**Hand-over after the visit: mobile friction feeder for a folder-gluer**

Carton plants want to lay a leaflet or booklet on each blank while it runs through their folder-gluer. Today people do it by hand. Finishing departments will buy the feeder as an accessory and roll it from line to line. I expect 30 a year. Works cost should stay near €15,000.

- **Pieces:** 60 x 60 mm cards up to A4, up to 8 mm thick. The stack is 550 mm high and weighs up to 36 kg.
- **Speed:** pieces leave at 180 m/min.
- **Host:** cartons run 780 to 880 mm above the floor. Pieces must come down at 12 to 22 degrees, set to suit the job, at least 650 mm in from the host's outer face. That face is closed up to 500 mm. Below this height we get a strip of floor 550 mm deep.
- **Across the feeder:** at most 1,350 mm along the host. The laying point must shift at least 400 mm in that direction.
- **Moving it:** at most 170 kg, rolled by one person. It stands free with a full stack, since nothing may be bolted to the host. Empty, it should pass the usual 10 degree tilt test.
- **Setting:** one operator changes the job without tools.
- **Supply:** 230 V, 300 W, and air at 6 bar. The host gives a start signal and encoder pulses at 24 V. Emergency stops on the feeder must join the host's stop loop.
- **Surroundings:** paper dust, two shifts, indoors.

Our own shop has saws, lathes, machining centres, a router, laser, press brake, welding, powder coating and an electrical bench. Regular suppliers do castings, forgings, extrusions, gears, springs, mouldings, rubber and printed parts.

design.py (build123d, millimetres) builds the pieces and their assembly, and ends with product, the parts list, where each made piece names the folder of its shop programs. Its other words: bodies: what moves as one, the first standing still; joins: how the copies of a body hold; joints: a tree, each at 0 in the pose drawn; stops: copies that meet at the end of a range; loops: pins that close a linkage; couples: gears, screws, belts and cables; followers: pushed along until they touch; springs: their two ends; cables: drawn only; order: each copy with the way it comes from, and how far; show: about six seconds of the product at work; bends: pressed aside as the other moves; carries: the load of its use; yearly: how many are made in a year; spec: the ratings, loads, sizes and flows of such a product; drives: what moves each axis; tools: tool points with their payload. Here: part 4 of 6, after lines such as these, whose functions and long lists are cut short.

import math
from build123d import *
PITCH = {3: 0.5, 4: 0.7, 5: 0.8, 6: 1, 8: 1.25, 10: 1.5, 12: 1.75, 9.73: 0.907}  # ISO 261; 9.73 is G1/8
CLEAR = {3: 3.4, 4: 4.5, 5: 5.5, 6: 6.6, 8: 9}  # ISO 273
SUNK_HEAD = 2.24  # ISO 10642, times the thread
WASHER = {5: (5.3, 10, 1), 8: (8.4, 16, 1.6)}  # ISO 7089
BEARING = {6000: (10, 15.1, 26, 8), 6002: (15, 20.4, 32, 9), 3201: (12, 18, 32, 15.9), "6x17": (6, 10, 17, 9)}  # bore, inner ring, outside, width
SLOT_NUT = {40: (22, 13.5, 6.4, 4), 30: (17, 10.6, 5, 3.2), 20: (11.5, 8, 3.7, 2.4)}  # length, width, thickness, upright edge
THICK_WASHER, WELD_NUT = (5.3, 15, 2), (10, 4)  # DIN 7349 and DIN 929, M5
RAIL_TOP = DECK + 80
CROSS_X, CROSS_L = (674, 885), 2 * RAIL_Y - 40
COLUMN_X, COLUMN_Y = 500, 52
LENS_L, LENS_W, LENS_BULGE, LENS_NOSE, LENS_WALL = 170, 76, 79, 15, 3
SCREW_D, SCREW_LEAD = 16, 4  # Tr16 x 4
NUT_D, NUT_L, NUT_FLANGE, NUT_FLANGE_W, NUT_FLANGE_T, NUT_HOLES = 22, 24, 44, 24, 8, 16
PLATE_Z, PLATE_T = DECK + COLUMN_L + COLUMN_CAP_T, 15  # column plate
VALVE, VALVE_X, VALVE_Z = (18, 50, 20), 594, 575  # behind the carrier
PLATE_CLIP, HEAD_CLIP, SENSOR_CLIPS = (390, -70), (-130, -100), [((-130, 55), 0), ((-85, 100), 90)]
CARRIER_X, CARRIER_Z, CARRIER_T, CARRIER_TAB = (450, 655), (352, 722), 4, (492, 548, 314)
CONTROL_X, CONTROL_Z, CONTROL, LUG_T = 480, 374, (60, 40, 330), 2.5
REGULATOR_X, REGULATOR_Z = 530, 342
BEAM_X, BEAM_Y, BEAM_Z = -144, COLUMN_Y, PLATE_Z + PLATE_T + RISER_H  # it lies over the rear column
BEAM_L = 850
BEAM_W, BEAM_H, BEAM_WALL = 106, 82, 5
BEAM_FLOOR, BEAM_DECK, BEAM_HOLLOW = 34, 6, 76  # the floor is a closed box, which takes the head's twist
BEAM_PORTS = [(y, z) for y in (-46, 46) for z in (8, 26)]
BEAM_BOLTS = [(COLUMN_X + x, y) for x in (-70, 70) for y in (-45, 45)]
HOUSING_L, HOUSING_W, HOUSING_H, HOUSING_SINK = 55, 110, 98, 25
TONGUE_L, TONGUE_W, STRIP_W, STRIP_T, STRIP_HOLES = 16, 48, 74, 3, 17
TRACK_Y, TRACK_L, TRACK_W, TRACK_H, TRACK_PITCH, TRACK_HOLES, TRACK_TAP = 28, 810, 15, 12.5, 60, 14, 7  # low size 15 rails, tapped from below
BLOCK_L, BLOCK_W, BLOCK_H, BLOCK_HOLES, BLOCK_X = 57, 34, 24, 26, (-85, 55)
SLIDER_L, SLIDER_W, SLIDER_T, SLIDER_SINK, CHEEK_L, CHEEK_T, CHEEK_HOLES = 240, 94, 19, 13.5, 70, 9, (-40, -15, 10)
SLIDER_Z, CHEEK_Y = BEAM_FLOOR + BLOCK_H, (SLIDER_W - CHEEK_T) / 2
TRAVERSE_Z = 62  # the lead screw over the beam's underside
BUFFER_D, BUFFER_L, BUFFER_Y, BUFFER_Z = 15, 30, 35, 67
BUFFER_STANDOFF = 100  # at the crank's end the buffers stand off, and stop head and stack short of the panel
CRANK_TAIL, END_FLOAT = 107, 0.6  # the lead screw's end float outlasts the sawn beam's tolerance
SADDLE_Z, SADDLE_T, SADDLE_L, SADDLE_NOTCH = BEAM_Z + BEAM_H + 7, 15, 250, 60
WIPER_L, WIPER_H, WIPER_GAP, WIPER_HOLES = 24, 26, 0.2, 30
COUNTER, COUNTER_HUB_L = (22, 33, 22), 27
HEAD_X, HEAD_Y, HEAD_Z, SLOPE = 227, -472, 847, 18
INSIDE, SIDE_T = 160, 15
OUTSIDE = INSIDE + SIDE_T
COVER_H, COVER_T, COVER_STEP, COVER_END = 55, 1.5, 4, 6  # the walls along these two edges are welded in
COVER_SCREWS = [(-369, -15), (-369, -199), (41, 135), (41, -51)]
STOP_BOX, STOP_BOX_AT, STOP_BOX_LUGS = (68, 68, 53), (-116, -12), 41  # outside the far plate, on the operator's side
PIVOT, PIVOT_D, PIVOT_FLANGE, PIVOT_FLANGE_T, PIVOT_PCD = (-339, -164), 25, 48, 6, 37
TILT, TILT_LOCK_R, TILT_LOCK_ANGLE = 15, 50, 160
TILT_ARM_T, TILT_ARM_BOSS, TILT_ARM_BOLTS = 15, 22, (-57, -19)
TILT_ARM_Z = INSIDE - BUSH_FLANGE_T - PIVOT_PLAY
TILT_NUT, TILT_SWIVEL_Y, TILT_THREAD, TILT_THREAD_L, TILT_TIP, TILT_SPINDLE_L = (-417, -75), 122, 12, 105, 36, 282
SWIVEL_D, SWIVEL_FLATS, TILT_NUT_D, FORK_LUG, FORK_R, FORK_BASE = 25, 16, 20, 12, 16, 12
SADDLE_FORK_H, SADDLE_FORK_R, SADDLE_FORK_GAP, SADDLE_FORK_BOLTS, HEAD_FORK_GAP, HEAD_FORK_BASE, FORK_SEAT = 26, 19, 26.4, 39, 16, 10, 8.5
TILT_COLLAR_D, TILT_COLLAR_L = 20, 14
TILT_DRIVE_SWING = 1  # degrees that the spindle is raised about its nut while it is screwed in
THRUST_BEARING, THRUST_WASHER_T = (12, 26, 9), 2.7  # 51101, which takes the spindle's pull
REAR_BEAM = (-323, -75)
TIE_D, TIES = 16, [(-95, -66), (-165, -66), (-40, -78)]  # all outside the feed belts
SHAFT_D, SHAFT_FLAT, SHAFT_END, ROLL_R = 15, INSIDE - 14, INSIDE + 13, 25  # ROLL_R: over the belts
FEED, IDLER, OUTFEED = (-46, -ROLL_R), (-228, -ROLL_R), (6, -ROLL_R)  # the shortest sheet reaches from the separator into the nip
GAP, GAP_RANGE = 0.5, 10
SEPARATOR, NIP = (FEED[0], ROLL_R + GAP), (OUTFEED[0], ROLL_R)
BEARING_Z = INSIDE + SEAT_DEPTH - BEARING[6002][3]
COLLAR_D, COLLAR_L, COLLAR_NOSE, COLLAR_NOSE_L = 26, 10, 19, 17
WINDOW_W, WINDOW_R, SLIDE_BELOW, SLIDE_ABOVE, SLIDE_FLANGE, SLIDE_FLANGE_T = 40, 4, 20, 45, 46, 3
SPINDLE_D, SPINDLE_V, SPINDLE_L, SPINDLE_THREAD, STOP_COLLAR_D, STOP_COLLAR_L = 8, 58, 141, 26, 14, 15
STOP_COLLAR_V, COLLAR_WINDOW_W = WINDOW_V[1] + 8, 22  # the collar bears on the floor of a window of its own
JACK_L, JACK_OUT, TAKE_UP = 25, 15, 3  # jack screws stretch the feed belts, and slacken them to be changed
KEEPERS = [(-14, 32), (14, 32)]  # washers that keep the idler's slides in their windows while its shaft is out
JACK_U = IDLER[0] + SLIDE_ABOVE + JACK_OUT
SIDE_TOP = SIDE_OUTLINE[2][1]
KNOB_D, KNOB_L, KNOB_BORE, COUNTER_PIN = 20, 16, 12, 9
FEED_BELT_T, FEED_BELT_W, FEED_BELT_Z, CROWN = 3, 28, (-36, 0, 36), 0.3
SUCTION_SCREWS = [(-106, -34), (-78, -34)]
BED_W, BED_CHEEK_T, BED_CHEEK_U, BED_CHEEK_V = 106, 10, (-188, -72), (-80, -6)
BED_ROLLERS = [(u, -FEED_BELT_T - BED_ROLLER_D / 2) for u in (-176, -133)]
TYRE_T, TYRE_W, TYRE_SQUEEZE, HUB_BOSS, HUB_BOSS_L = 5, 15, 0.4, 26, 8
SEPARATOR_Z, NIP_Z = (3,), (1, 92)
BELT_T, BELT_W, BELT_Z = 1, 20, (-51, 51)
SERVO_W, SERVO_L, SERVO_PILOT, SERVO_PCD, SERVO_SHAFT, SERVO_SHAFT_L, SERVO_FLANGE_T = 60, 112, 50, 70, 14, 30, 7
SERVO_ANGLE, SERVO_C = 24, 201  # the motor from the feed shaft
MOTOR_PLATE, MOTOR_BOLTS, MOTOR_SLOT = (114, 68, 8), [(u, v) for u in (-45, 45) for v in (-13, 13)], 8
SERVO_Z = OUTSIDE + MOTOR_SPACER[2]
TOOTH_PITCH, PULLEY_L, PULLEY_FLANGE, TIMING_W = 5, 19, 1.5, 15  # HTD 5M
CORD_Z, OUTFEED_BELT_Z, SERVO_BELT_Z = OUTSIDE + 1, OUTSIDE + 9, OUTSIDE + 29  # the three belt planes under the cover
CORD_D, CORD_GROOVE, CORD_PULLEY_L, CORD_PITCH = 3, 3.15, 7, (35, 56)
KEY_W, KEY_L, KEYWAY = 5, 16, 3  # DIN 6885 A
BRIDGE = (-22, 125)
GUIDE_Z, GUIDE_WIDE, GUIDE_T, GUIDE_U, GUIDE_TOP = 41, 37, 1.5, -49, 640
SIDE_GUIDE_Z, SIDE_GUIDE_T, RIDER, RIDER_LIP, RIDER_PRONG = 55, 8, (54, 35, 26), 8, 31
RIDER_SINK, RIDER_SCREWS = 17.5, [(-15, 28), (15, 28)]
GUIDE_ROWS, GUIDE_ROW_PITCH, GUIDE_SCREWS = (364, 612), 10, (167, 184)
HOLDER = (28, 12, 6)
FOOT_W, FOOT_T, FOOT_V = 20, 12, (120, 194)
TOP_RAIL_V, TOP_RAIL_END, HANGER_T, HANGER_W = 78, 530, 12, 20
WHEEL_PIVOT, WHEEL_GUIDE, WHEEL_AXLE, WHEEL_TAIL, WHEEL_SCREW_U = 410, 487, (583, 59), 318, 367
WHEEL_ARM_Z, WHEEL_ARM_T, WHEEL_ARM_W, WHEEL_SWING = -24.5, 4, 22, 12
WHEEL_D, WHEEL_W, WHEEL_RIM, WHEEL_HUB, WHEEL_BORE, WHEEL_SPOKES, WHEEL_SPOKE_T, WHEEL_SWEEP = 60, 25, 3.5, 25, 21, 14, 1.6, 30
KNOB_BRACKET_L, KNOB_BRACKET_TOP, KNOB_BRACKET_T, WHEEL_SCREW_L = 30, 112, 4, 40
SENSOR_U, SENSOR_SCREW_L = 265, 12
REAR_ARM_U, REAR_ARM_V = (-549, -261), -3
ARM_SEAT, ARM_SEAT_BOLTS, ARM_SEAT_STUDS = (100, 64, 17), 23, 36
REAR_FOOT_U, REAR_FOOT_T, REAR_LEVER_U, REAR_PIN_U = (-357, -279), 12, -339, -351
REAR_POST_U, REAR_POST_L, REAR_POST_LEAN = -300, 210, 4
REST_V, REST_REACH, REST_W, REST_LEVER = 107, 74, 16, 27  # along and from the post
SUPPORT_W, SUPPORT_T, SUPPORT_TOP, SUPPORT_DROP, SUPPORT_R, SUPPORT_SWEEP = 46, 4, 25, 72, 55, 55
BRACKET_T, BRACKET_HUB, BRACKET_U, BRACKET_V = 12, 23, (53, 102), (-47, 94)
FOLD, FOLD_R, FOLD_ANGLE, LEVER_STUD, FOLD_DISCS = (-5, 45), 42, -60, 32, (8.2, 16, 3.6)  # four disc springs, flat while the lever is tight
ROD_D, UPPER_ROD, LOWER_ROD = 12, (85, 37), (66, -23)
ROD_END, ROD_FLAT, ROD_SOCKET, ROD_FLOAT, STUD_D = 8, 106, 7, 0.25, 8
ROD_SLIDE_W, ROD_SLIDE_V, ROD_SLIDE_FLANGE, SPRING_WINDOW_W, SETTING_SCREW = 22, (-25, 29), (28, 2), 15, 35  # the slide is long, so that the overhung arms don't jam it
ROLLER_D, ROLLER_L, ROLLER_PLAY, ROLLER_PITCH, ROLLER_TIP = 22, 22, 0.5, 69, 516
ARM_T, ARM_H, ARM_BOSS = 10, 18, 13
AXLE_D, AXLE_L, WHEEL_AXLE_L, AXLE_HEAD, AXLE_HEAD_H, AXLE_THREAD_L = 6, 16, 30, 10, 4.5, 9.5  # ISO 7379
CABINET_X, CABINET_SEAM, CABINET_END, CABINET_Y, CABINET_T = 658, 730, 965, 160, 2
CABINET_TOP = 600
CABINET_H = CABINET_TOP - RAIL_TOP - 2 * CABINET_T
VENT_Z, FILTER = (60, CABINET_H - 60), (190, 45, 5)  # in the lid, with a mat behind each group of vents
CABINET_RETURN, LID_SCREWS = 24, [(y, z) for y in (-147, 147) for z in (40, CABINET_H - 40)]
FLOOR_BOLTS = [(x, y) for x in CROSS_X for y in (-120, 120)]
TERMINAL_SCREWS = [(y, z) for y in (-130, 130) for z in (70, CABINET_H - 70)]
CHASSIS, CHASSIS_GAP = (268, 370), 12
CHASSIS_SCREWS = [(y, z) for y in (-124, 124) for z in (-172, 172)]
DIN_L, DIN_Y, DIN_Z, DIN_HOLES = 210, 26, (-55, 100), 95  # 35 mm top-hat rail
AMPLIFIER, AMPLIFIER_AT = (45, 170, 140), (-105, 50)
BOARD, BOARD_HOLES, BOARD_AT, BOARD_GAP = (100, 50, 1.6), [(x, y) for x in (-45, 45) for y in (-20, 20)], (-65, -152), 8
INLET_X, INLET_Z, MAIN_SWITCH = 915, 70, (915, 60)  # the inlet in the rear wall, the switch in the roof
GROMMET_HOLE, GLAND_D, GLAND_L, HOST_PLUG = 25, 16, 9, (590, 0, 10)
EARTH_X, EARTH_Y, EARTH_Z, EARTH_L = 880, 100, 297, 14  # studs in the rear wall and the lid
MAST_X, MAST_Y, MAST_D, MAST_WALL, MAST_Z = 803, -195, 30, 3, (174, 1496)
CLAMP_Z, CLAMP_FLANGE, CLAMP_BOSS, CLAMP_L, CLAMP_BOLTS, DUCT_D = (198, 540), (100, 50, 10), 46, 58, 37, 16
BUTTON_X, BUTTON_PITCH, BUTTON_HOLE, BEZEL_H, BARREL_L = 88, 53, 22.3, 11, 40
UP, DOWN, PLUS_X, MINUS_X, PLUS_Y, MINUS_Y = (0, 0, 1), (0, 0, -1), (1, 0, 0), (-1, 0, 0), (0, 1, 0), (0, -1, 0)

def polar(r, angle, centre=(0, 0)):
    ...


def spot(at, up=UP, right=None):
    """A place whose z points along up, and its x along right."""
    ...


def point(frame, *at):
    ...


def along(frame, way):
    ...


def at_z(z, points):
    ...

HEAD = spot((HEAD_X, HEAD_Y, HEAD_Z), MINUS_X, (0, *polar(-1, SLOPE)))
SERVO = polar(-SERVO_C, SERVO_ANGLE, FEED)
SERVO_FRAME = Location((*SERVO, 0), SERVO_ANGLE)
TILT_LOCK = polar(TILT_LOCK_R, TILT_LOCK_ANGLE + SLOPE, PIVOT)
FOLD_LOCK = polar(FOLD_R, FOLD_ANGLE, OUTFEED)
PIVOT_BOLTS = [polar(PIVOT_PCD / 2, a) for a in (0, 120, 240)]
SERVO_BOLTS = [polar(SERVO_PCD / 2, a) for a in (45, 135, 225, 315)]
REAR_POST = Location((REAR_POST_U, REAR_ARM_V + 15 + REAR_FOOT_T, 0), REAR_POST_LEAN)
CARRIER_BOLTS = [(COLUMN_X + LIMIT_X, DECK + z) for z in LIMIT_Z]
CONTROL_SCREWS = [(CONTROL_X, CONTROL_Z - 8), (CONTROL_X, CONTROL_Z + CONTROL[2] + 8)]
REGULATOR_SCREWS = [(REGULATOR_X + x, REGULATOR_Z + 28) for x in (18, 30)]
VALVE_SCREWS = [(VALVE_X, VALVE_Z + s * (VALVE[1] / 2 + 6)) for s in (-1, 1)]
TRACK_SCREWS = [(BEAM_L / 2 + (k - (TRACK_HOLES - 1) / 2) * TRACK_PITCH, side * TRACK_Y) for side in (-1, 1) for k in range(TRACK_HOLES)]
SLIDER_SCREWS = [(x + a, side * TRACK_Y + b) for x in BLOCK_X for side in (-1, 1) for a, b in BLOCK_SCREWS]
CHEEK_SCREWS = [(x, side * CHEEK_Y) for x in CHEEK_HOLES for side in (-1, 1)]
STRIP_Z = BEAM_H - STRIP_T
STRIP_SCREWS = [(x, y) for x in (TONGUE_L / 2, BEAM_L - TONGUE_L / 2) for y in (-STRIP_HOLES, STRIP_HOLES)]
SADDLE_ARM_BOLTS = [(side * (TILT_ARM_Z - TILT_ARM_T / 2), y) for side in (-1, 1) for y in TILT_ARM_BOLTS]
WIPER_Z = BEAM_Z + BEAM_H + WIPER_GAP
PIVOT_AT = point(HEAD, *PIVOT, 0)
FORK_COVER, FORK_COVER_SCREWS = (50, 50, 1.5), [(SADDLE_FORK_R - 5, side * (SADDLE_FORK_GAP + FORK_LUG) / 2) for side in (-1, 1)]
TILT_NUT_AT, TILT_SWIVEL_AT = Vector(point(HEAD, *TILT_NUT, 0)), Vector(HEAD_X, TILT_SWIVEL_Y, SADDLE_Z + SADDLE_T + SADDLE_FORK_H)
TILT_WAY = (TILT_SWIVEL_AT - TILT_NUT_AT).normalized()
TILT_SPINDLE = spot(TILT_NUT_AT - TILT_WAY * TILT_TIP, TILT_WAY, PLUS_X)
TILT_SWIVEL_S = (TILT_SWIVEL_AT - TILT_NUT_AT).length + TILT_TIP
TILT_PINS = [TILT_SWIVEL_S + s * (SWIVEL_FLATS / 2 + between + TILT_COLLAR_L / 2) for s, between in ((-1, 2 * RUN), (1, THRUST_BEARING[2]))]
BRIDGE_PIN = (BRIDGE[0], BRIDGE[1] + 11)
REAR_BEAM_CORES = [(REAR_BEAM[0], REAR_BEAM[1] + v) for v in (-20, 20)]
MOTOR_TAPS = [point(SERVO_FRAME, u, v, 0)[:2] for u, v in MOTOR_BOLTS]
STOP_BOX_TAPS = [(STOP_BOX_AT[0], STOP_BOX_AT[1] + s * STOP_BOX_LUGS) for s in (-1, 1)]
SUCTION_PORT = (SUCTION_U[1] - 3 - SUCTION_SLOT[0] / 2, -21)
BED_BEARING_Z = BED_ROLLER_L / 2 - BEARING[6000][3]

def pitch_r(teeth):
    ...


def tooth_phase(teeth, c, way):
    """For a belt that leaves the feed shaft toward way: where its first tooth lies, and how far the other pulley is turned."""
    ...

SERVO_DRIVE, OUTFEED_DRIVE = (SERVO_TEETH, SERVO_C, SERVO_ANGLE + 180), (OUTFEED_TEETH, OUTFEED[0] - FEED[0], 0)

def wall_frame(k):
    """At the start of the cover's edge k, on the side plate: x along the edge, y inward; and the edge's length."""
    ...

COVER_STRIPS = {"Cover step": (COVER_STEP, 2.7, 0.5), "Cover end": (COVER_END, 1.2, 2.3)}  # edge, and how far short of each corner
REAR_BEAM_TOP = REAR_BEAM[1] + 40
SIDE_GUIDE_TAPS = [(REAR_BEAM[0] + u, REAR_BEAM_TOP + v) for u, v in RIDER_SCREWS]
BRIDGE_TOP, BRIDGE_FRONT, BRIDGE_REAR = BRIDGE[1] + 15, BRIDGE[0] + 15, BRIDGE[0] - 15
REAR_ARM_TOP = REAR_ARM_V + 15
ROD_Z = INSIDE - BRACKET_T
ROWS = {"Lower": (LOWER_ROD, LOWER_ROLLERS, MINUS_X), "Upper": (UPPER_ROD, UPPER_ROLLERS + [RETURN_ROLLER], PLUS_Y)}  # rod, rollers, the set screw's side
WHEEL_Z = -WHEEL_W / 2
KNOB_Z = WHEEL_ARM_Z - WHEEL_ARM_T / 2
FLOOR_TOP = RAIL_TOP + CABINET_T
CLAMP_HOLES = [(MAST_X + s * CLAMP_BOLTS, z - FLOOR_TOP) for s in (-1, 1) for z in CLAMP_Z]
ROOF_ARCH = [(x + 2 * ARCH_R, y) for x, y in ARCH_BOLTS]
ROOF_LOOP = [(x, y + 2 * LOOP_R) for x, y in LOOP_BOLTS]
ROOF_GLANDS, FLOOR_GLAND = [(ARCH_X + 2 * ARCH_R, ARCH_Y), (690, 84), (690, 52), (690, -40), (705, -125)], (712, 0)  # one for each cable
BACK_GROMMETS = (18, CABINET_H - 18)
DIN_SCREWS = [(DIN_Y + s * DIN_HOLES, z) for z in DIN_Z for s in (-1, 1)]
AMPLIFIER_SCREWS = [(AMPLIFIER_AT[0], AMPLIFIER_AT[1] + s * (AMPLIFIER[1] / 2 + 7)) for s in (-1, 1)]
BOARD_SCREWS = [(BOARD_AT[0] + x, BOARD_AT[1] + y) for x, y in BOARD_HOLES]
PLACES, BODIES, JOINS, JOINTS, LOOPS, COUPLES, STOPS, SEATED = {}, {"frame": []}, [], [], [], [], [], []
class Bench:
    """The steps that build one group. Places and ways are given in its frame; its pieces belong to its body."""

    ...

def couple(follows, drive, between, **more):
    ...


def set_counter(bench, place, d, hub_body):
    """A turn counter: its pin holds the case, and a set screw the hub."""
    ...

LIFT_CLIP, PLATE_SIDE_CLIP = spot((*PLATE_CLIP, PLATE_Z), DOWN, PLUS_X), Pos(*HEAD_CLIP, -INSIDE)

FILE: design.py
def build_beam(machine):
    beam, middle = machine.sub("beam", Pos(BEAM_X, BEAM_Y, BEAM_Z), "lift"), HEAD_X - BEAM_X
    beam.put("Beam")
    slider, nut_x = beam.sub("slider", body="traverse"), middle + SLIDER_L / 2
    slider.put("Slider", Pos(middle, 0, SLIDER_Z))
    for y in (-TRACK_Y, TRACK_Y):
        slider.step([slider.copy("Guide rail", Pos(BEAM_L / 2, y, BEAM_FLOOR), "lift")] + [slider.copy("Guide carriage", Pos(middle + x, y, BEAM_FLOOR)) for x in BLOCK_X], DOWN, 10)
    slider.screws("Cap", 4, 10, UP, [(middle + x, y, SLIDER_Z + SLIDER_T - SLIDER_SINK) for x, y in SLIDER_SCREWS], travel=26)
    screw, nut = slider.step([slider.copy("Traverse screw", spot((TONGUE_L, 0, TRAVERSE_Z), PLUS_X, PLUS_Y), "traverse crank"), slider.copy("Traverse nut", spot((nut_x, 0, TRAVERSE_Z), PLUS_X, PLUS_Y))], PLUS_X, nut_x)
    slider.screws("Cap", 5, 20, PLUS_X, [(nut_x + NUT_FLANGE_T, s * NUT_HOLES, TRAVERSE_Z) for s in (-1, 1)])
    beam.mount(slider, PLUS_X, BEAM_L)
    beam.screws("Cap", 5, 12, DOWN, at_z(BEAM_FLOOR - BEAM_DECK, TRACK_SCREWS), travel=BEAM_FLOOR + 10)
    for x, inward, stand, travel in ((0, 1, 0, 20), (BEAM_L, -1, BUFFER_STANDOFF, BUFFER_STANDOFF + BUFFER_L + 10)):
        end = beam.sub("end housing", spot((x, 0, 0), (inward, 0, 0), (0, inward, 0)))
        housing = end.put("End housing")
        ring = end.bearing(6000, Pos(0, TRAVERSE_Z, TONGUE_L - BEARING[6000][3]), housing, "traverse crank", UP)
        if stand:
            end.several("Buffer standoff", [Pos(s * BUFFER_Y, BUFFER_Z, 0) for s in (-1, 1)], UP, 12)
        end.several("Buffer", [Pos(s * BUFFER_Y, BUFFER_Z, stand) for s in (-1, 1)], UP, 12)
        if inward > 0:
            JOINS.append([end.put("Hole plug", spot((0, TRAVERSE_Z, -HOUSING_L), DOWN), DOWN, 10), housing, "press"])
        else:  # the fixed bearing; the other one floats on its journal
            JOINS.append([ring, screw, "press"])
        beam.mount(end, (-inward, 0, 0), travel)
        beam.screws("Cap", 5, 40, (-inward, 0, 0), [(x - inward * (HOUSING_L - HOUSING_SINK), y, z) for y, z in BEAM_PORTS], travel=68)
    set_counter(beam, spot((BEAM_L + HOUSING_L, 0, TRAVERSE_Z), PLUS_X, PLUS_Y), 10, "traverse crank")
    hub = BEAM_L + CRANK_TAIL - 24
    beam.put("Traverse handwheel", spot((hub, 0, TRAVERSE_Z), PLUS_X, DOWN), PLUS_X, 26, "traverse crank")
    beam.set_screw(6, 8, UP, (hub + 11, 0, TRAVERSE_Z + 4), "traverse crank")
    beam.put("Cover strip", Pos(0, 0, STRIP_Z), UP, 20)
    beam.screws("Countersunk", 4, 10, UP, at_z(BEAM_H, STRIP_SCREWS))

    saddle, top = Bench("saddle", "traverse", Pos(HEAD_X, 0, 0)), SADDLE_Z + SADDLE_T
    saddle.put("Saddle", Pos(0, 0, SADDLE_Z))
    for side in (-1, 1):
        arm = saddle.sub("tilt arm")
        eye = arm.put("Tilt arm", spot((side * (TILT_ARM_Z - TILT_ARM_T / 2) - TILT_ARM_T / 2, *PIVOT_AT[1:]), PLUS_X, PLUS_Y))
        JOINS.append([arm.put("Pivot bush", spot((side * TILT_ARM_Z, *PIVOT_AT[1:]), (side, 0, 0)), (side, 0, 0), 18), eye, "press"])
        if side > 0:  # fills the gap that the tilt's clamping lever closes
            JOINS.append([arm.put("Washer M8", spot((TILT_ARM_Z, *point(HEAD, *TILT_LOCK, 0)[1:]), PLUS_X), PLUS_X, 10), eye, "glue"])
        saddle.mount(arm, DOWN, 10)
        saddle.put("Wiper", spot((side * SADDLE_L / 2, BEAM_Y, WIPER_Z), (side, 0, 0), (0, side, 0)), (side, 0, 0), 10)
        saddle.screws("Cap", 4, 25, (side, 0, 0), [(side * (SADDLE_L / 2 + WIPER_L - 9), BEAM_Y + s * WIPER_HOLES, top - SADDLE_T / 2) for s in (-1, 1)], travel=30)
    saddle.screws("Cap", 8, 30, UP, at_z(top, SADDLE_ARM_BOLTS))
    beam.mount(saddle, UP, 90)
    beam.screws("Cap", 5, 20, UP, [(middle + x, y, top - BEAM_Z - 6) for x, y in CHEEK_SCREWS], body="traverse")
    machine.mount(beam, UP, 20)
    machine.screws("Cap", 8, 70, DOWN, [(x, BEAM_Y + y, PLATE_Z) for x, y in BEAM_BOLTS], body="lift")
    beam.joint("traverse", "slide", "lift", (middle, 0, SLIDER_Z), PLUS_X, range=list(TRAVERSE), holds_by=[nut, screw])
    beam.joint("traverse crank", "hinge", "lift", (BEAM_L, 0, TRAVERSE_Z), PLUS_X)
    couple("traverse crank", "traverse", [screw, nut], ratio=-360 / SCREW_LEAD, unit=True)


TRAVERSE = (BEAM_X + BUFFER_L + SLIDER_L / 2 - HEAD_X, BEAM_X + BEAM_L - BUFFER_STANDOFF - BUFFER_L - SLIDER_L / 2 - HEAD_X)
SIDES = {-1: "far", 1: "near"}
SHAFTS = {"feed": FEED, "idler": IDLER, "outfeed shaft": OUTFEED, "separator": SEPARATOR, "nip shaft": NIP}
SLIDES = {"separator": "gap", "nip shaft": "nip"}
STOP_BOX_FRAME = spot((*STOP_BOX_AT, -OUTSIDE), DOWN, MINUS_X)


def build_adjuster(group, shaft, side, housing):
    """The spring takes up the play of thread and collar, and brakes the knob."""
    (u, v), slide, z, out = SHAFTS[shaft], SLIDES[shaft], side * (INSIDE + SIDE_T / 2), (0, 0, side)
    body, knob = f"{SIDES[side]} {slide} knob", SIDE_TOP + COUNTER_HUB_L
    group.spring(f"{slide.capitalize()} spring", (u, v + SLIDE_ABOVE, z), slide, out)
    group.put("Stop collar", spot((u, STOP_COLLAR_V, z), PLUS_Y, out), out, 20, body)
    spindle = group.put("Gap spindle", spot((u, SPINDLE_V, z), PLUS_Y), PLUS_Y, SIDE_TOP - SPINDLE_V + 2, body)
    group.set_screw(4, 3, out, (u, STOP_COLLAR_V + (STOP_COLLAR_L - 0.1) / 2, z + side * SPINDLE_D / 2), body)
    set_counter(group, spot((u, SIDE_TOP, z), PLUS_Y, MINUS_X), SPINDLE_D, body)
    group.put("Gap knob", spot((u, knob, z), PLUS_Y, MINUS_X), PLUS_Y, KNOB_BORE + 2, body)
    group.set_screw(4, 4, MINUS_X, (u - SPINDLE_D / 2, knob + 4, z), body)
    group.joint(body, "hinge", "head", (u, SIDE_TOP, z), PLUS_Y)
    couple(body, slide, [spindle, housing], ratio=-360 / PITCH[SPINDLE_D])
    if side > 0:
        group.joint(slide, "slide", "head", (u, v, 0), PLUS_Y, range=[ROLL_R - v, ROLL_R - v + GAP_RANGE], holds_by=[spindle, housing])


def side_group(head, side):
    """A side plate with its bearings, its ring for the outfeed, and its three slides with what sets them."""
    group, inward, out = head.sub("side plate"), (0, 0, -side), (0, 0, side)
    plate = group.put(f"{SIDES[side].capitalize()} side plate", Pos(0, 0, side * INSIDE))
    for shaft, at in SHAFTS.items():
        seat = spot((*at, side * BEARING_Z), out)
        if at in (FEED, OUTFEED):
            group.bearing(6002, seat, plate, shaft, inward)
            continue
        slide = group.sub("slide", body=SLIDES.get(shaft))
        housing = slide.put("Bearing slide", spot((*at, side * INSIDE), out, (side, 0, 0) if shaft in SLIDES else (0, -side, 0)))
        slide.bearing(6002, seat, housing, shaft, inward)
        if shaft == "idler":
            jack, z = slide.sub("jack"), side * (INSIDE + SIDE_T / 2)
            jack.put("Jack screw", spot((JACK_U, at[1], z), PLUS_X, PLUS_Y))
            jack.put("Jack nut", spot((at[0] + SLIDE_ABOVE, at[1], z), PLUS_X, PLUS_Y), MINUS_X, JACK_L)
            slide.mount(jack, PLUS_X, JACK_L)
        group.mount(slide, inward, 20)
        if shaft in SLIDES:
            build_adjuster(group, shaft, side, housing)
        else:
            group.screws("Button", 5, 10, out, [(at[0] + u, at[1] + v, side * OUTSIDE) for v, u in KEEPERS], "Thick washer")
    JOINS.append([group.put("Pivot ring", spot((*OUTFEED, side * INSIDE), out), inward, 8), plate, "press"])
    JOINS.append([group.put("Dowel pin 6x16", spot((*BRIDGE_PIN, side * (INSIDE + 9)), inward), inward, 12), plate, "press"])
    if side < 0:
        group.clip(PLATE_SIDE_CLIP)
        for at, turn in SENSOR_CLIPS:
            group.clip(Location((*at, -INSIDE), turn), "Small cable clip")
    return group


def side_screws(head, side, points, d=6):
    head.screws("Countersunk", d, 30, (0, 0, side), at_z(side * OUTSIDE, points))


def shaft_group(head, body, name, turn=0, rollers=(), roller="", wheels=()):
    """Rollers, tyred wheels and collars, threaded on from the middle outward; their set screws go in with threadlocker.

    They all bear on the flat, so with them slack the shaft draws out toward the cover, and belts and tyres come out between the side plates.
    """
    group, flat = head.sub(body, Location((*SHAFTS[body], 0), turn), body), SHAFT_D / 2 - 1
    group.put(name)
    for z, tyred in sorted([(z, False) for z in rollers] + [(s * z, True) for z in wheels for s in (-1, 1)], key=lambda item: abs(item[0])):
        side = math.copysign(1, z)
        if tyred:
            wheel = group.sub("wheel", spot((0, 0, z), (0, 0, side), PLUS_X))
            hub = wheel.put("Wheel hub")
            JOINS.append([wheel.put("Separator tyre" if body == "separator" else "Nip tyre", Location(), DOWN, TYRE_W + 2), hub, "glue"])
            group.mount(wheel, (0, 0, side), 280)
            group.set_screw(5, 6, PLUS_X, (flat, 0, z + side * (TYRE_W + HUB_BOSS_L / 2)))
        else:
            group.put(roller, spot((0, 0, z), (0, 0, side), PLUS_X), (0, 0, side), 280)
            group.set_screw(6, 8, PLUS_X, (flat, 0, z + side * HUB_BOSS_L / 2 * (roller == "Belt roller")), travel=20)
    for side in (-1, 1):
        group.put("Shaft collar", spot((0, 0, side * BEARING_Z), (0, 0, -side), PLUS_X), (0, 0, side), 100)
        group.set_screw(5, 6, PLUS_X, (flat, 0, side * (BEARING_Z - COLLAR_NOSE_L - COLLAR_L / 2)))
    head.mount(group, UP, 2 * OUTSIDE)
    head.joint(body, "hinge", SLIDES.get(body, "head"), (*SHAFTS[body], 0), DOWN)


def idle_roller(bench, name, place, body, on, kind, axle):
    """A roller on a sealed double-row bearing. The shoulder screw goes in with threadlocker, and clamps inner ring and spacer."""
    roller = bench.sub("roller", place, body)
    shell = roller.put(name, Pos(0, 0, ROLLER_PLAY))
    roller.bearing("6x17", Pos(0, 0, axle - BEARING["6x17"][3]), shell, on, DOWN, axle + 2)
    if name == "Wheel core":
        JOINS.append([roller.put("Pressure wheel", Pos(0, 0, ROLLER_PLAY + WHEEL_Z - WHEEL_ARM_Z), UP, WHEEL_W + 3), shell, "glue"])
    roller.put(f"{kind} axle", Location(), UP, 50, on)
    roller.put(f"{kind} spacer", Location(), DOWN, axle + AXLE_THREAD_L, on)
    bench.mount(roller, UP, AXLE_THREAD_L + 2)
    bench.joint(body, "hinge", on, point(place, 0, 0, 0), DOWN)
    return shell


def bracket_group(bench, side):
    """A bracket with the upper rod's slide: the screw sets how low it hangs, and the spring lets it give."""
    group, (u, v), z, out = bench.sub("bracket", body="fold"), UPPER_ROD, side * (INSIDE - BRACKET_T / 2), (0, 0, side)
    body = f"{SIDES[side]} hold-down screw"
    bracket = group.put(f"{SIDES[side].capitalize()} outfeed bracket", Pos(0, 0, side * INSIDE))
    slide = group.put("Rod slide", spot((u, v, side * (ROD_Z - ROD_FLOAT)), out, (side, 0, 0)), (0, 0, -side), BRACKET_T + 2, "hold-down")
    group.spring("Hold-down spring", (u, v + ROD_SLIDE_V[1], z), "hold-down", out)
    group.put("Hold-down thumb screw", spot((u, BRACKET_V[1], z), PLUS_Y), PLUS_Y, SETTING_SCREW + 2, body)
    group.joint(body, "screw", "hold-down", (u, BRACKET_V[1], z), PLUS_Y, pitch=PITCH[5], range=[-360 * GAP_RANGE / PITCH[5], 10 * 360], after={"hold-down": GAP_RANGE}, comes_out=True)
    if side > 0:
        group.joint("hold-down", "slide", "fold", (u, v, 0), PLUS_Y, range=[0, GAP_RANGE])
        STOPS.extend({"joint": "hold-down", "at": at, "between": [slide, bracket]} for at in (0, GAP_RANGE))
    return group


def upper_rod_screw(bench, side):
    bench.screws("Cap", 5, 20, (0, 0, side), [(*UPPER_ROD, side * (INSIDE - ROD_FLOAT))], "Washer M5", body="hold-down")


def build_outfeed(head):
    outfeed = bracket_group(head, -1)
    outfeed.put("Lower rod", Pos(*LOWER_ROD, ROD_FLOAT), UP, 10)
    outfeed.put("Upper rod", Pos(*UPPER_ROD), UP, 10, "hold-down")
    upper_rod_screw(outfeed, -1)
    for pair, z in enumerate(BELT_Z):
        for row, (rod, rollers, flat) in ROWS.items():
            on, shaft, wheel = ("fold", "outfeed shaft", pair + 1) if row == "Lower" else ("hold-down", "nip shaft", pair + 3)
            arm = outfeed.sub("arm", Pos(0, 0, z - ROLLER_L / 2 - ROLLER_PLAY), on)
            arm.put(f"{row} arm")
            for k, at in enumerate(rollers, 1):
                body = f"{SIDES[2 * pair - 1]} {row.lower()} roller {k}"
                shell = idle_roller(arm, "Small roller", Pos(*at), body, on, "Roller", AXLE_L)
                couple(body, shaft, [shell, f"Belt roller-{wheel}"], belt=f"Outfeed belt-{wheel}")
            outfeed.mount(arm, UP, 260)
            outfeed.set_screw(6, 6, flat, Vector(*rod, z - ROLLER_L / 2 - ROLLER_PLAY - ARM_T / 2) + Vector(flat) * (ROD_D / 2 - 1), on, 10)
    head.mount(outfeed, UP, 20)


def build_bed(head):
    """Two rollers carry the stack through the feed belts; the suction bed lies ahead of them."""
    bed, face = head.sub("bed"), BED_W / 2 + BED_CHEEK_T
    bed.put("Bed cheek", Pos(0, 0, -face))
    bed.put("Suction bed", Location(), UP, 10)
    for k, at in enumerate(BED_ROLLERS, 1):
        body = f"bed roller {k}"
        roller = bed.sub("bed roller", Pos(*at), body)
        shell = roller.put("Bed roller")
        roller.put("Bed axle", Location(), UP, BED_W + 2, "head")
        for up in (DOWN, UP):
            roller.bearing(6000, spot((0, 0, up[2] * BED_BEARING_Z), up), shell, "head", up)
        bed.mount(roller, UP, 10)
        bed.joint(body, "hinge", "head", (*at, 0), DOWN)
        couple(body, "feed", [shell, f"Feed roller-{k + 1}"], belt=f"Feed belt-{k}")
    bed.put("Bed cheek", Pos(0, 0, BED_W / 2), UP, 10)
    for up in (DOWN, UP):
        bed.screws("Cap", 5, 20, up, at_z(up[2] * face, BED_ROLLERS + SUCTION_SCREWS))
    bed.put("Ejector", spot((*SUCTION_PORT, -BED_W / 2), DOWN), DOWN, 20)
    head.mount(bed, UP, INSIDE + face + 60)
    for side in (-1, 1):
        for u, v in TIES[:2]:
            head.set_screw(6, 6, MINUS_Y, (u, v - TIE_D / 2, side * (face - BED_CHEEK_T / 2)), travel=10)


def build_drive(head):
    for name, body in (("Small", "feed"), ("Large", "separator"), ("Small", "outfeed shaft"), ("Small", "nip shaft")):
        (u, v), way = SHAFTS[body], MINUS_X if body in ("feed", "separator") else PLUS_X
        head.put(f"{name} cord pulley", spot((u, v, CORD_Z), UP, way), UP, 52, body)
        head.set_screw(4, 5, way, (u + way[0] * SHAFT_D / 2, v, CORD_Z + CORD_PULLEY_L / 2), body, travel=26)
    head.put("Round belt", Pos(0, 0, CORD_Z + CORD_PULLEY_L / 2), in_place="threaded")
    head.put("Crossed belt", Pos(OUTFEED[0], 0, CORD_Z + CORD_PULLEY_L / 2), in_place="threaded")
    couple("separator", "feed", ["Large cord pulley-1", "Small cord pulley-1"], belt="Round belt-1")
    couple("nip shaft", "outfeed shaft", ["Small cord pulley-3", "Small cord pulley-2"], belt="Crossed belt-1", crossed=True)
    head.several("Motor spacer", [Pos(*at, OUTSIDE) for at in MOTOR_TAPS], UP, 10)
    servo, turn = head.sub("servo", SERVO_FRAME * Pos(0, 0, SERVO_Z)), tooth_phase(*SERVO_DRIVE)[1]
    servo.put("Motor plate")
    servo.step([servo.copy("Servo motor"), servo.copy("Servo rotor", Rot(0, 0, turn - SERVO_ANGLE), "servo rotor")], DOWN, SERVO_SHAFT_L + 2)
    servo.screws("Cap", 5, 16, DOWN, at_z(-SERVO_FLANGE_T, SERVO_BOLTS))
    head.mount(servo, UP, SERVO_L + 35)
    head.screws("Cap", 5, 40, UP, at_z(SERVO_Z + MOTOR_PLATE[2], MOTOR_TAPS), "Washer M5")
    head.joint("servo rotor", "hinge", "head", (*SERVO, SERVO_Z), DOWN)
    for belt, drive, z, follower, at, names in (
        ("Outfeed drive belt", OUTFEED_DRIVE, OUTFEED_BELT_Z, "outfeed shaft", OUTFEED, ("Pulley 30", "Pulley 20")),
        ("Servo belt", SERVO_DRIVE, SERVO_BELT_Z, "servo rotor", SERVO, ("Pulley 70", "Servo pulley")),
    ):
        for name, teeth, body, place in zip(names, drive[0], ("feed", follower), (Pos(*FEED, z), Location((*at, z), tooth_phase(*drive)[1]))):
            out, floor = along(place, PLUS_X), (SERVO_SHAFT if body == "servo rotor" else SHAFT_D) / 2 - KEYWAY
            if body != "servo rotor":
                head.put("Key", place * spot((floor, 0, PULLEY_L / 2), PLUS_X, UP), out, 5, body)
            head.put(name, place, UP, 44, body)
            head.set_screw(4, 3, out, point(place, floor + KEY_W, 0, PULLEY_L / 2), body, travel=round(pitch_r(teeth)))
        head.put(belt, Location((*FEED, z + PULLEY_L / 2), drive[2]), in_place="threaded")  # it slides on together with its pulleys
        couple(follower, "feed", [f"{names[1]}-1", f"{names[0]}-1"], belt=f"{belt}-1")


RIDER_Z = SIDE_GUIDE_Z + SIDE_GUIDE_T + RIDER[2] / 2


def build_magazine(head):
    web = GUIDE_U - GUIDE_T
    for side in (-1, 1):
        guide = head.sub("guide", Pos(0, 0, side * GUIDE_Z))
        guide.put("Magazine guide")
        guide.put("Guide foot", Location(), PLUS_X, 10)
        guide.screws("Button", 4, 10, MINUS_X, [(web, v, 0) for v in GUIDE_SCREWS])
        guide.several("Strip holder", [spot((web, v, 0), PLUS_X, UP) for v in GUIDE_ROWS], MINUS_X, 40)
        guide.screws("Button", 3, 6, PLUS_X, [(GUIDE_U, v, s * GUIDE_ROW_PITCH) for v in GUIDE_ROWS for s in (-1, 1)])
        guide.put("Slide strip", spot((web - HOLDER[2], 0, 0), MINUS_X, UP), MINUS_X, 30)
        guide.screws("Button", 3, 10, PLUS_X, [(GUIDE_U, v, 0) for v in GUIDE_ROWS])
        head.mount(guide, MINUS_X, 110)
        head.put("Small clamping lever", spot((BRIDGE[0], BRIDGE_TOP + FOOT_T, side * GUIDE_Z), PLUS_Y, (0, 0, side)), PLUS_Y, 22)

    arm, seat = head.sub("rear arm"), REAR_BEAM_TOP
    track = arm.put("Rear arm", spot((REAR_ARM_U[0], REAR_ARM_V, 0), PLUS_X, PLUS_Y))
    studs = [REAR_BEAM[0] + s * ARM_SEAT_STUDS for s in (-1, 1)]
    arm.slot_nuts(30, MINUS_Y, PLUS_X, [(u, REAR_ARM_V - 15, 0) for u in studs], 110)
    (nut,) = arm.slot_nuts(30, PLUS_Y, PLUS_X, [(REAR_LEVER_U, REAR_ARM_TOP, 0)], 90, "format length")
    cap = arm.put("Post cap", spot((REAR_ARM_U[1], REAR_ARM_V, 0), PLUS_X, PLUS_Y), PLUS_X, 12)
    JOINS.append([cap, track, "press"])
    block = arm.put("Arm seat", spot((REAR_BEAM[0], seat, 0), PLUS_Y, PLUS_X), MINUS_Y, 10)
    arm.screws("Cap", 5, 20, MINUS_Y, [(u, seat + 5, 0) for u in studs])
    head.mount(arm, PLUS_Y, 20)
    head.screws("Cap", 8, 20, PLUS_Y, [(REAR_BEAM[0], seat + ARM_SEAT[2] - 8.5, s * ARM_SEAT_BOLTS) for s in (-1, 1)], travel=24)

    for side in (-1, 1):
        body, z, up = f"{SIDES[side]} format width", SIDE_GUIDE_Z + SIDE_GUIDE_T, (0, 0, side)
        guide = head.sub("side guide", body=body)
        rider = guide.put("Guide rider", spot((REAR_BEAM[0], seat, side * z), up, (side, 0, 0)))
        guide.put("Side guide", Pos(0, 0, min(side * z, side * SIDE_GUIDE_Z)), (0, 0, -side), 10)
        guide.screws("Cap", 5, 16, up, at_z(side * (z + RIDER[2] - RIDER_SINK), SIDE_GUIDE_TAPS), travel=24)
        head.mount(guide, PLUS_Y, 20)
        head.put("Guide thumb screw", spot((REAR_BEAM[0], seat + RIDER[1], side * RIDER_Z), PLUS_Y), PLUS_Y, 48, body)  # also the grip to slide it by
        ends = [ARM_SEAT[1] / 2 - z, INSIDE - RIDER[2] - z]  # 48 to 252 between the guides
        head.joint(body, "slide", "head", (REAR_BEAM[0], seat, side * RIDER_Z), up, range=ends, holds_by=[rider, "Rear beam-1"])
        STOPS.extend({"joint": body, "at": at, "between": [rider, other]} for at, other in zip(ends, (block, f"{SIDES[side].capitalize()} side plate-1")))

    post = head.sub("rear post", REAR_POST, "format length")
    bar = post.put("Rear post", spot((0, 0, 0), PLUS_Y, PLUS_X))
    foot = post.put("Post foot", REAR_POST.inverse(), MINUS_Y, 10)
    post.screws("Countersunk", 6, 25, MINUS_Y, [(0, 4 - REAR_FOOT_T - (SUNK_HEAD * 6 - CLEAR[6]) / 2, 0)])
    JOINS.append([post.put("Dowel pin 6x12", REAR_POST.inverse() * spot((REAR_PIN_U, REAR_ARM_TOP + 8, 0), MINUS_Y), along(REAR_POST.inverse(), MINUS_Y), 10), foot, "press"])
    post.slot_nuts(30, PLUS_X, PLUS_Y, [(15, REST_V + REST_LEVER, 0)], REAR_POST_L - REST_V)
    JOINS.append([post.put("Post cap", spot((0, REAR_POST_L, 0), PLUS_Y, PLUS_X), PLUS_Y, 12), bar, "press"])
    rest = post.sub("rest")
    beak = rest.put("Rest arm")
    JOINS.append([rest.put("Dowel pin 6x12", spot((15 + 8, REST_V, 0), MINUS_X), MINUS_X, 10), beak, "press"])
    rest.put("Rear support", Pos(15 + REST_REACH, REST_V, 0), PLUS_X, 10)
    rest.screws("Button", 4, 12, PLUS_X, [(15 + REST_REACH + SUPPORT_T, REST_V + s * 5, 0) for s in (-1, 1)])
    post.mount(rest, PLUS_X, 10)
    post.put("Small clamping lever", spot((15 + FOOT_T, REST_V + REST_LEVER, 0), PLUS_X, PLUS_Y), PLUS_X, 22)
    head.mount(post, PLUS_Y, 20)
    head.put("Small clamping lever", spot((REAR_LEVER_U, REAR_ARM_TOP + REAR_FOOT_T, 0), PLUS_Y, MINUS_X), PLUS_Y, 22, "format length")
    ends = [REAR_LEVER_U + SLOT_NUT[30][0] / 2 - REAR_ARM_U[1], REAR_PIN_U - REAR_ARM_U[0]]
    head.joint("format length", "slide", "head", (REAR_LEVER_U, REAR_ARM_TOP, 0), MINUS_X, range=ends, holds_by=[foot, track], comes_out=True)
    STOPS.append({"joint": "format length", "at": ends[0], "between": [nut, cap]})


def build_top_rail(head):
    rail, start = head.sub("top rail"), BRIDGE_FRONT + HANGER_T
    bar = rail.put("Top rail", spot((start, TOP_RAIL_V, 0), PLUS_X, PLUS_Y))
    rail.put("Rail hanger", Location(), MINUS_X, 10)
    rail.screws("Countersunk", 5, 25, MINUS_X, [(BRIDGE_FRONT, TOP_RAIL_V, 0)])
    rail.slot_nuts(20, DOWN, PLUS_X, [(u, TOP_RAIL_V, -10) for u in (SENSOR_U + 19, WHEEL_SCREW_U, WHEEL_PIVOT, WHEEL_GUIDE)], TOP_RAIL_END - SENSOR_U)
    JOINS.append([rail.put("Top rail cap", spot((TOP_RAIL_END, TOP_RAIL_V, 0), PLUS_X, PLUS_Y), PLUS_X, 12), bar, "press"])
    rail.put("Photocell", spot((SENSOR_U, TOP_RAIL_V, -10), DOWN, PLUS_X), DOWN, 10)
    rail.several("Thick washer", [spot((SENSOR_U + 19, TOP_RAIL_V, -14), DOWN)], DOWN, 12)
    rail.put("Sensor thumb screw", spot((SENSOR_U + 19, TOP_RAIL_V, -14 - THICK_WASHER[2]), DOWN), DOWN, SENSOR_SCREW_L + 2)
    rail.put("Knob bracket", Pos(WHEEL_SCREW_U, 0, 0), DOWN, 10)
    rail.screws("Button", 5, 10, DOWN, [(WHEEL_SCREW_U, TOP_RAIL_V, -10 - KNOB_BRACKET_T)], "Washer M5")
    rail.several("Arm stud", [spot((u, TOP_RAIL_V, -10), DOWN) for u in (WHEEL_PIVOT, WHEEL_GUIDE)], DOWN, 10)
    arm = rail.sub("wheel arm", Pos(0, 0, WHEEL_ARM_Z), "wheel arm")
    lever = arm.put("Wheel arm")
    idle_roller(arm, "Wheel core", Pos(*WHEEL_AXLE), "pressure wheel", "wheel arm", "Wheel", WHEEL_AXLE_L)
    rail.mount(arm, DOWN, 40)
    rail.screws("Cap", 5, 25, DOWN, [(u, TOP_RAIL_V, WHEEL_ARM_Z - WHEEL_ARM_T - 0.2) for u in (WHEEL_PIVOT, WHEEL_GUIDE)], "Thick washer")
    tip = TOP_RAIL_V + WHEEL_ARM_W / 2
    rail.put("Wheel thumb screw", spot((WHEEL_SCREW_U, tip + WHEEL_SCREW_L, KNOB_Z), PLUS_Y), PLUS_Y, 28, "wheel screw")
    rail.joint("wheel screw", "screw", "head", (WHEEL_SCREW_U, tip, KNOB_Z), PLUS_Y, pitch=PITCH[5], range=[0, 30 * 360], comes_out=True)
    rail.joint("wheel arm", "hinge", "head", (WHEEL_PIVOT, TOP_RAIL_V, KNOB_Z), DOWN, range=[0, WHEEL_SWING])
    head.mount(rail, PLUS_X, 60)
    head.screws("Cap", 5, 20, PLUS_Y, [(BRIDGE[0], BRIDGE_TOP + FOOT_T, 0)])
    head.put("Rail thumb screw", spot((start, BRIDGE[1], 0), PLUS_X), PLUS_X, 22)


def pin_collar(crank, s):
    collar = crank.put("Tilt collar", Pos(0, 0, s), UP, TILT_SPINDLE_L - s + TILT_COLLAR_L)
    JOINS.append([crank.put("Dowel pin 4x20", spot((0, TILT_COLLAR_D / 2, s), MINUS_Y), MINUS_Y, 22), collar, "press"])


def build_tilt_drive(machine):
    """Built on a bench, where an anvil backs each collar as its pin is pressed: the front one before the spindle goes into the fork."""
    top, hub, race = SADDLE_Z + SADDLE_T, TILT_SPINDLE_L - 24, TILT_SWIVEL_S + SWIVEL_FLATS / 2
    drive, crank = machine.sub("tilt drive", body="traverse"), machine.sub("tilt crank", TILT_SPINDLE, "tilt crank")
    spindle = crank.put("Tilt spindle")
    pin_collar(crank, TILT_PINS[0])
    drive.put("Saddle fork", Location((HEAD_X, TILT_SWIVEL_Y, top), 90))
    drive.put("Tilt swivel", spot(TILT_SWIVEL_AT, PLUS_X, TILT_WAY), PLUS_X, 54, "tilt swivel")
    drive.mount(crank, -TILT_WAY, 100)
    crank.steps = drive.steps
    crank.step([crank.copy("Thrust bearing race", Pos(0, 0, race), "tilt swivel"), crank.copy("Thrust bearing washer", Pos(0, 0, race + THRUST_BEARING[2] - THRUST_WASHER_T))], UP, 90)
    pin_collar(crank, TILT_PINS[1])
    crank.put("Tilt handwheel", spot((0, 0, hub), UP, PLUS_Y), UP, 26)
    crank.set_screw(6, 6, MINUS_Y, (0, -TILT_THREAD / 2, hub + 11))
    # The spindle is screwed into its nut with the fork held clear of the saddle; the nut swivels as the fork is let down
    machine.mount(drive, TILT_WAY.rotate(Axis.X, TILT_DRIVE_SWING), TILT_SWIVEL_S + 20, turn={"at": list(TILT_NUT_AT), "axis": PLUS_X, "angle": TILT_DRIVE_SWING})
    machine.screws("Cap", 8, 25, UP, [(HEAD_X + s * SADDLE_FORK_BOLTS, TILT_SWIVEL_Y, top + FORK_BASE) for s in (-1, 1)], body="traverse")
    lugs = Location((HEAD_X, TILT_SWIVEL_Y, top + SADDLE_FORK_H + SADDLE_FORK_R), 90)
    machine.put("Bearing cover", lugs, UP, 10, "traverse")
    machine.screws("Button", 4, 6, UP, [point(lugs, *at, FORK_COVER[2]) for at in FORK_COVER_SCREWS], body="traverse")
    crank.joint("tilt swivel", "hinge", "traverse", (0, 0, TILT_SWIVEL_S), PLUS_X)
    LOOPS.append({"between": ["tilt nut", "head"], "at": list(TILT_NUT_AT), "axis": PLUS_X})
    crank.joint("tilt nut", "slide", "tilt swivel", (0, 0, TILT_TIP), DOWN)
    crank.joint("tilt crank", "hinge", "tilt swivel", (0, 0, TILT_SWIVEL_S), UP)
    couple("tilt crank", "tilt nut", [spindle, "Tilt nut-1"], ratio=360 / PITCH[TILT_THREAD])

def build_head(machine):
    head = machine.sub("head", HEAD, "head")
    head.steps = side_group(head, -1).steps
    build_outfeed(head)
    bridge = head.sub("bridge")
    bridge.put("Bridge", Pos(*BRIDGE, -INSIDE))
    bridge.slot_nuts(30, PLUS_Y, UP, [(BRIDGE[0], BRIDGE_TOP, z) for z in (-GUIDE_Z, 0, GUIDE_Z)], INSIDE + GUIDE_Z + 12)
    bridge.slot_nuts(30, PLUS_X, UP, [(BRIDGE_FRONT, BRIDGE[1], 0)], INSIDE + 12)
    head.mount(bridge, UP, 12)
    rear, face = head.sub("rear beam"), REAR_BEAM[0] - 20
    rear.put("Rear beam", Pos(*REAR_BEAM, -INSIDE))
    rear.slot_nuts(40, PLUS_Y, UP, [(REAR_BEAM[0], REAR_BEAM_TOP, s * ARM_SEAT_BOLTS) for s in (-1, 1)], INSIDE + 40)
    for side in (-1, 1):
        rear.slot_nuts(40, PLUS_Y, (0, 0, side), [(REAR_BEAM[0], REAR_BEAM_TOP, side * RIDER_Z)], INSIDE, f"{SIDES[side]} format width", "Short slot nut")
    rear.slot_nuts(40, MINUS_X, UP, [(face, v, 0) for _, v in REAR_BEAM_CORES], INSIDE + 15)
    rear.put("Head fork", spot((face, REAR_BEAM[1], 0), MINUS_X, PLUS_Y), MINUS_X, 10)
    rear.screws("Cap", 8, 20, MINUS_X, [(face - FORK_SEAT, v, 0) for _, v in REAR_BEAM_CORES], travel=90)
    rear.put("Tilt nut", spot((*TILT_NUT, 0), UP, along(HEAD.inverse(), TILT_WAY)), UP, 44, "tilt nut")
    head.mount(rear, UP, 10)
    head.several("Tie rod", [Pos(*at) for at in TIES], UP, 10)
    side_screws(head, -1, TIES + [BRIDGE])
    side_screws(head, -1, REAR_BEAM_CORES, 8)
    build_bed(head)

    shaft_group(head, "feed", "Drive shaft", rollers=FEED_BELT_Z, roller="Feed roller")
    shaft_group(head, "idler", "Plain shaft", rollers=FEED_BELT_Z, roller="Feed roller")
    for z in FEED_BELT_Z:
        head.put("Feed belt" if z else "Suction belt", Pos(0, 0, z), in_place="threaded")
    shaft_group(head, "outfeed shaft", "Outfeed shaft", tooth_phase(*OUTFEED_DRIVE)[1], BELT_Z, "Belt roller", NIP_Z)
    shaft_group(head, "nip shaft", "Separator shaft", 0, BELT_Z, "Belt roller", NIP_Z)
    shaft_group(head, "separator", "Separator shaft", wheels=SEPARATOR_Z)
    couple("idler", "feed", ["Feed roller-4", "Feed roller-1"], belt="Suction belt-1")

    head.mount(bracket_group(head, 1), UP, 80)
    head.screws("Countersunk", 5, 20, UP, [(*LOWER_ROD, INSIDE)], body="fold")
    upper_rod_screw(head, 1)
    head.mount(side_group(head, 1), UP, 80)
    side_screws(head, 1, TIES + [BRIDGE])
    side_screws(head, 1, REAR_BEAM_CORES, 8)
    # No belt pulls on a shaft before both plates are on: the feed belts hang slack until the jack screws are set, and these are spliced in place
    for turn, body in ((180, "fold"), (0, "hold-down")):
        for z in BELT_Z:
            head.put("Outfeed belt", Location((0, 0, z), (turn, 0, 0)), body=body, in_place="threaded")  # an upper one stretches round its belt roller as the outfeed folds
    for side in (-1, 1):
        inward, z = (0, 0, -side), ROD_Z - WASHER[8][2]
        clamp = head.sub("fold clamp", spot((*FOLD_LOCK, side * z), inward, (*polar(1, 215), 0)))
        lever = clamp.put("Clamping lever", Pos(0, 0, FOLD_DISCS[2]))
        clamp.put("Disc springs", Location(), DOWN, LEVER_STUD + 2)  # they go on holding the outfeed while the lever is eased
        clamp.put("Washer M8", Pos(0, 0, -WASHER[8][2]), DOWN, LEVER_STUD)
        head.mount(clamp, inward, LEVER_STUD)
    head.joint("fold", "hinge", "head", (*OUTFEED, 0), DOWN, range=list(FOLD), holds_by=[lever, "Near outfeed bracket-1"])
    build_drive(head)
    build_magazine(head)
    build_top_rail(head)
    head.step([head.copy("Stop box", STOP_BOX_FRAME), head.copy("Box mushroom", STOP_BOX_FRAME * Pos(0, 0, STOP_BOX[2] + BEZEL_H - 3))], DOWN, 10)
    head.screws("Button", 5, 12, DOWN, at_z(-OUTSIDE - LUG_T, STOP_BOX_TAPS))
    machine.mount(head, MINUS_Y, 200)

    hung = machine.sub("hung head", HEAD, "head")
    hung.steps = machine.steps
    for side in (-1, 1):
        hung.put("Pivot pin", spot((*PIVOT, side * OUTSIDE), (0, 0, side), PLUS_X), (0, 0, side), 35)
        hung.screws("Cap", 5, 20, (0, 0, side), [(PIVOT[0] + u, PIVOT[1] + v, side * (OUTSIDE + PIVOT_FLANGE_T)) for u, v in PIVOT_BOLTS])
    hung.put("Clamping lever", spot((*TILT_LOCK, -OUTSIDE), DOWN, PLUS_Y), DOWN, LEVER_STUD + 2, "traverse")
    hung.joint("head", "hinge", "traverse", (*PIVOT, 0), DOWN, range=[-TILT, TILT], holds_by=["Tilt spindle-1", "Tilt nut-1"])  # the lever takes out the play
    JOINTS[-1]["name"] = "tilt"
    build_tilt_drive(machine)

    hung.several("Cover post", [Pos(*at, OUTSIDE) for at in COVER_SCREWS], UP, 12)
    cover = hung.sub("cover", Pos(0, 0, OUTSIDE))
    hood = cover.put("Red cover")
    for name, (edge, before, _) in COVER_STRIPS.items():
        wall = wall_frame(edge)[0]
        JOINS.append([cover.put(name, wall * spot((before, COVER_T, 0), MINUS_Y, PLUS_X), along(wall, MINUS_Y), 5), hood, "weld"])
    hung.mount(cover, UP, COVER_H + 2)
    hung.screws("Button", 5, 10, UP, at_z(OUTSIDE + COVER_H, COVER_SCREWS))


def panel_device(bench, place, barrel, front, wall):
    """A 22 mm device from the front, and its nut from behind."""
    bench.step([bench.copy(barrel, place)] + ([bench.copy(front, place * Pos(0, 0, BEZEL_H - 3))] if front else []), along(place, UP), BARREL_L + 2)
    bench.put("Panel nut", place * Pos(0, 0, -wall), along(place, DOWN), BARREL_L + 2)


SWITCHGEAR = {  # width, height, depth, poles, rail
    "Power supply": (40, 125, 113, 3, 1), "PLC": (110, 100, 75, 14, 1), "Safety relay": (22.5, 99, 114, 4, 1),
    "Terminal block": (52, 50, 45, 10, 0), "Contactor": (45, 77, 86, 4, 0), "Mains filter": (45, 90, 65, 3, 0), "Circuit breaker": (36, 85, 70, 2, 0),
}
CARRIER_AT = spot((0, -COLUMN_Y - LENS_W / 2, 0), MINUS_Y, PLUS_X)
CHASSIS_AT = spot((CABINET_SEAM + 2 * CABINET_T + CHASSIS_GAP, 0, FLOOR_TOP + CABINET_H / 2), PLUS_X, PLUS_Y)


def build_cabinet(machine):
    case, inner = machine.sub("cabinet"), CABINET_SEAM + CABINET_T
    floor = case.put("Cabinet floor", Pos(0, 0, RAIL_TOP))
    walls = case.sub("walls")
    shell = walls.put("Cabinet shell", Pos(0, 0, FLOOR_TOP))
    JOINS.append([walls.put("Earth stud", spot((EARTH_X, CABINET_Y - CABINET_T, EARTH_Z), MINUS_Y)), shell, "weld"])
    walls.detour((0, -30, 0), (0, 0, CABINET_H))
    case.mount(walls, UP, 10)
    top = case.sub("roof", Pos(0, 0, CABINET_TOP - CABINET_T))
    roof = top.put("Cabinet roof")
    for up, points in ((DOWN, at_z(0, ROOF_ARCH)), (UP, at_z(CABINET_T, ROOF_LOOP))):
        JOINS.extend([nut, roof, "weld"] for nut in top.several("Weld nut", [spot(p, up) for p in points], up, 5))
    case.mount(top, UP, 10)
    JOINS.extend([[floor, shell, "weld"], [roof, shell, "weld"]])
    JOINS.extend([grommet, shell, "snap"] for grommet in case.several("Grommet", [spot((inner, 0, FLOOR_TOP + z), PLUS_X) for z in BACK_GROMMETS], PLUS_X, 8))
    for up, at in [(UP, (*at, CABINET_TOP)) for at in ROOF_GLANDS] + [(DOWN, (*FLOOR_GLAND, RAIL_TOP))]:
        case.put("Cable gland", spot(at, up, PLUS_Y), up, GLAND_L + 2)
        case.put("Gland nut", spot(at, up, PLUS_Y) * Pos(0, 0, -CABINET_T))
        case.detour((0, 0, -20 * up[2]), (0, -20, 0), (CABINET_END + 15 - at[0] if at[0] > CABINET_SEAM else CABINET_X - 15 - at[0], 0, 0))
    machine.mount(case, UP, 40)
    machine.screws("Button", 8, 12, UP, at_z(FLOOR_TOP, FLOOR_BOLTS[:2]))
    machine.screws("Button", 8, 12, UP, at_z(FLOOR_TOP, FLOOR_BOLTS[2:]))
    machine.detour((0, 0, 30), (CABINET_END - CROSS_X[1] + 10, 0, 0))
    machine.several("Post clamp", [spot((MAST_X, -CABINET_Y, z), MINUS_Y, PLUS_X) for z in CLAMP_Z], MINUS_Y, 10)
    machine.screws("Button", 6, 12, PLUS_Y, [(x, CABINET_T - CABINET_Y, FLOOR_TOP + z) for x, z in CLAMP_HOLES])
    machine.detour((0, 45, 0), (CABINET_END - CABINET_SEAM, 0, 0))
    machine.several("Cover standoff", [spot((CABINET_SEAM, y, FLOOR_TOP + z), MINUS_X) for y, z in TERMINAL_SCREWS], MINUS_X, 8)
    machine.several("Chassis standoff", [spot((inner, y, FLOOR_TOP + CABINET_H / 2 + z), PLUS_X) for y, z in CHASSIS_SCREWS], PLUS_X, 8)

    chassis = machine.sub("chassis", CHASSIS_AT)
    chassis.put("Chassis plate", Pos(0, 0, -CABINET_T))
    rails = chassis.several("DIN rail", [Pos(DIN_Y, z) for z in DIN_Z], UP, 10)
    chassis.screws("Button", 4, 6, UP, at_z(1, DIN_SCREWS))
    for name, (wide, _, _, _, row) in SWITCHGEAR.items():
        JOINS.append([chassis.put(name, Pos(DIN_AT[name], DIN_Z[row]), UP, 130), rails[row], "snap"])
    chassis.put("Servo amplifier", Pos(*AMPLIFIER_AT), UP, 10)
    chassis.screws("Button", 4, 8, UP, at_z(4, AMPLIFIER_SCREWS))
    chassis.several("Board standoff", [Pos(*at) for at in BOARD_SCREWS], UP, 8)
    chassis.put("Interface board", Pos(*BOARD_AT, BOARD_GAP), UP, 10)
    chassis.screws("Button", 3, 6, UP, at_z(BOARD_GAP + BOARD[2], BOARD_SCREWS))
    machine.mount(chassis, PLUS_X, CABINET_END - CABINET_SEAM)
    machine.screws("Button", 5, 10, PLUS_X, [point(CHASSIS_AT, y, z, 0) for y, z in CHASSIS_SCREWS])
    panel_device(machine, spot((INLET_X, CABINET_Y, FLOOR_TOP + INLET_Z), PLUS_Y, PLUS_X), "Mains inlet", None, CABINET_T)
    panel_device(machine, Pos(*MAIN_SWITCH, CABINET_TOP), "Main switch", "Switch knob", CABINET_T)

    carrier = machine.sub("carrier", CARRIER_AT)
    carrier.put("Carrier plate")
    carrier.put("Air valve", spot((VALVE_X, VALVE_Z, 0), DOWN, PLUS_X), DOWN, 10)
    carrier.screws("Button", 4, 6, DOWN, at_z(-LUG_T, VALVE_SCREWS))
    machine.mount(carrier, MINUS_Y, 30)
    carrier.steps = machine.steps
    carrier.screws("Button", 8, 12, UP, at_z(CARRIER_T, CARRIER_BOLTS))
    carrier.put("Lift controller", Pos(CONTROL_X, CONTROL_Z, CARRIER_T), UP, 10)
    regulator = carrier.step([carrier.copy(name, Pos(REGULATOR_X, REGULATOR_Z, CARRIER_T)) for name in ("Air regulator", "Regulator knob")], UP, 45)
    JOINS.append([*regulator, "press"])  # the knob pulls out and turns to set the pressure
    carrier.screws("Button", 4, 6, UP, at_z(CARRIER_T + LUG_T, CONTROL_SCREWS + REGULATOR_SCREWS))
    carrier.put("Air plug", spot((REGULATOR_X, REGULATOR_Z - 15, CARRIER_T + 24), MINUS_Y), MINUS_Y, 10)


def build_lid(machine):
    JOINS.append([machine.put("Post sleeve", spot((MAST_X, CABINET_T - CABINET_Y, CLAMP_Z[0]), PLUS_Y)), "Post clamp-1", "press"])
    machine.detour((0, 30, 0), (CABINET_END - MAST_X + 15, 0, 0))
    lid, inside = machine.sub("lid"), CABINET_END - CABINET_T
    sheet = lid.put("Cabinet lid", spot((inside, 0, FLOOR_TOP), PLUS_X, PLUS_Y))
    JOINS.append([lid.put("Earth stud", spot((inside, EARTH_Y, EARTH_Z), MINUS_X), MINUS_X, 10), sheet, "weld"])
    mats = lid.several("Filter mat", [spot((inside, 0, FLOOR_TOP + z), MINUS_X, PLUS_Y) for z in VENT_Z], MINUS_X, 10)
    JOINS.extend([mat, sheet, "glue"] for mat in mats)
    machine.mount(lid, PLUS_X, EARTH_L + 10)
    machine.screws("Button", 4, 8, PLUS_X, [(CABINET_END, y, FLOOR_TOP + z) for y, z in LID_SCREWS])


def din_places():
    ends, places = [DIN_Y - DIN_L / 2 + 14] * 2, {}
    for name, (wide, _, _, _, row) in SWITCHGEAR.items():
        places[name] = ends[row] + wide / 2
        ends[row] += wide + 1
    return places
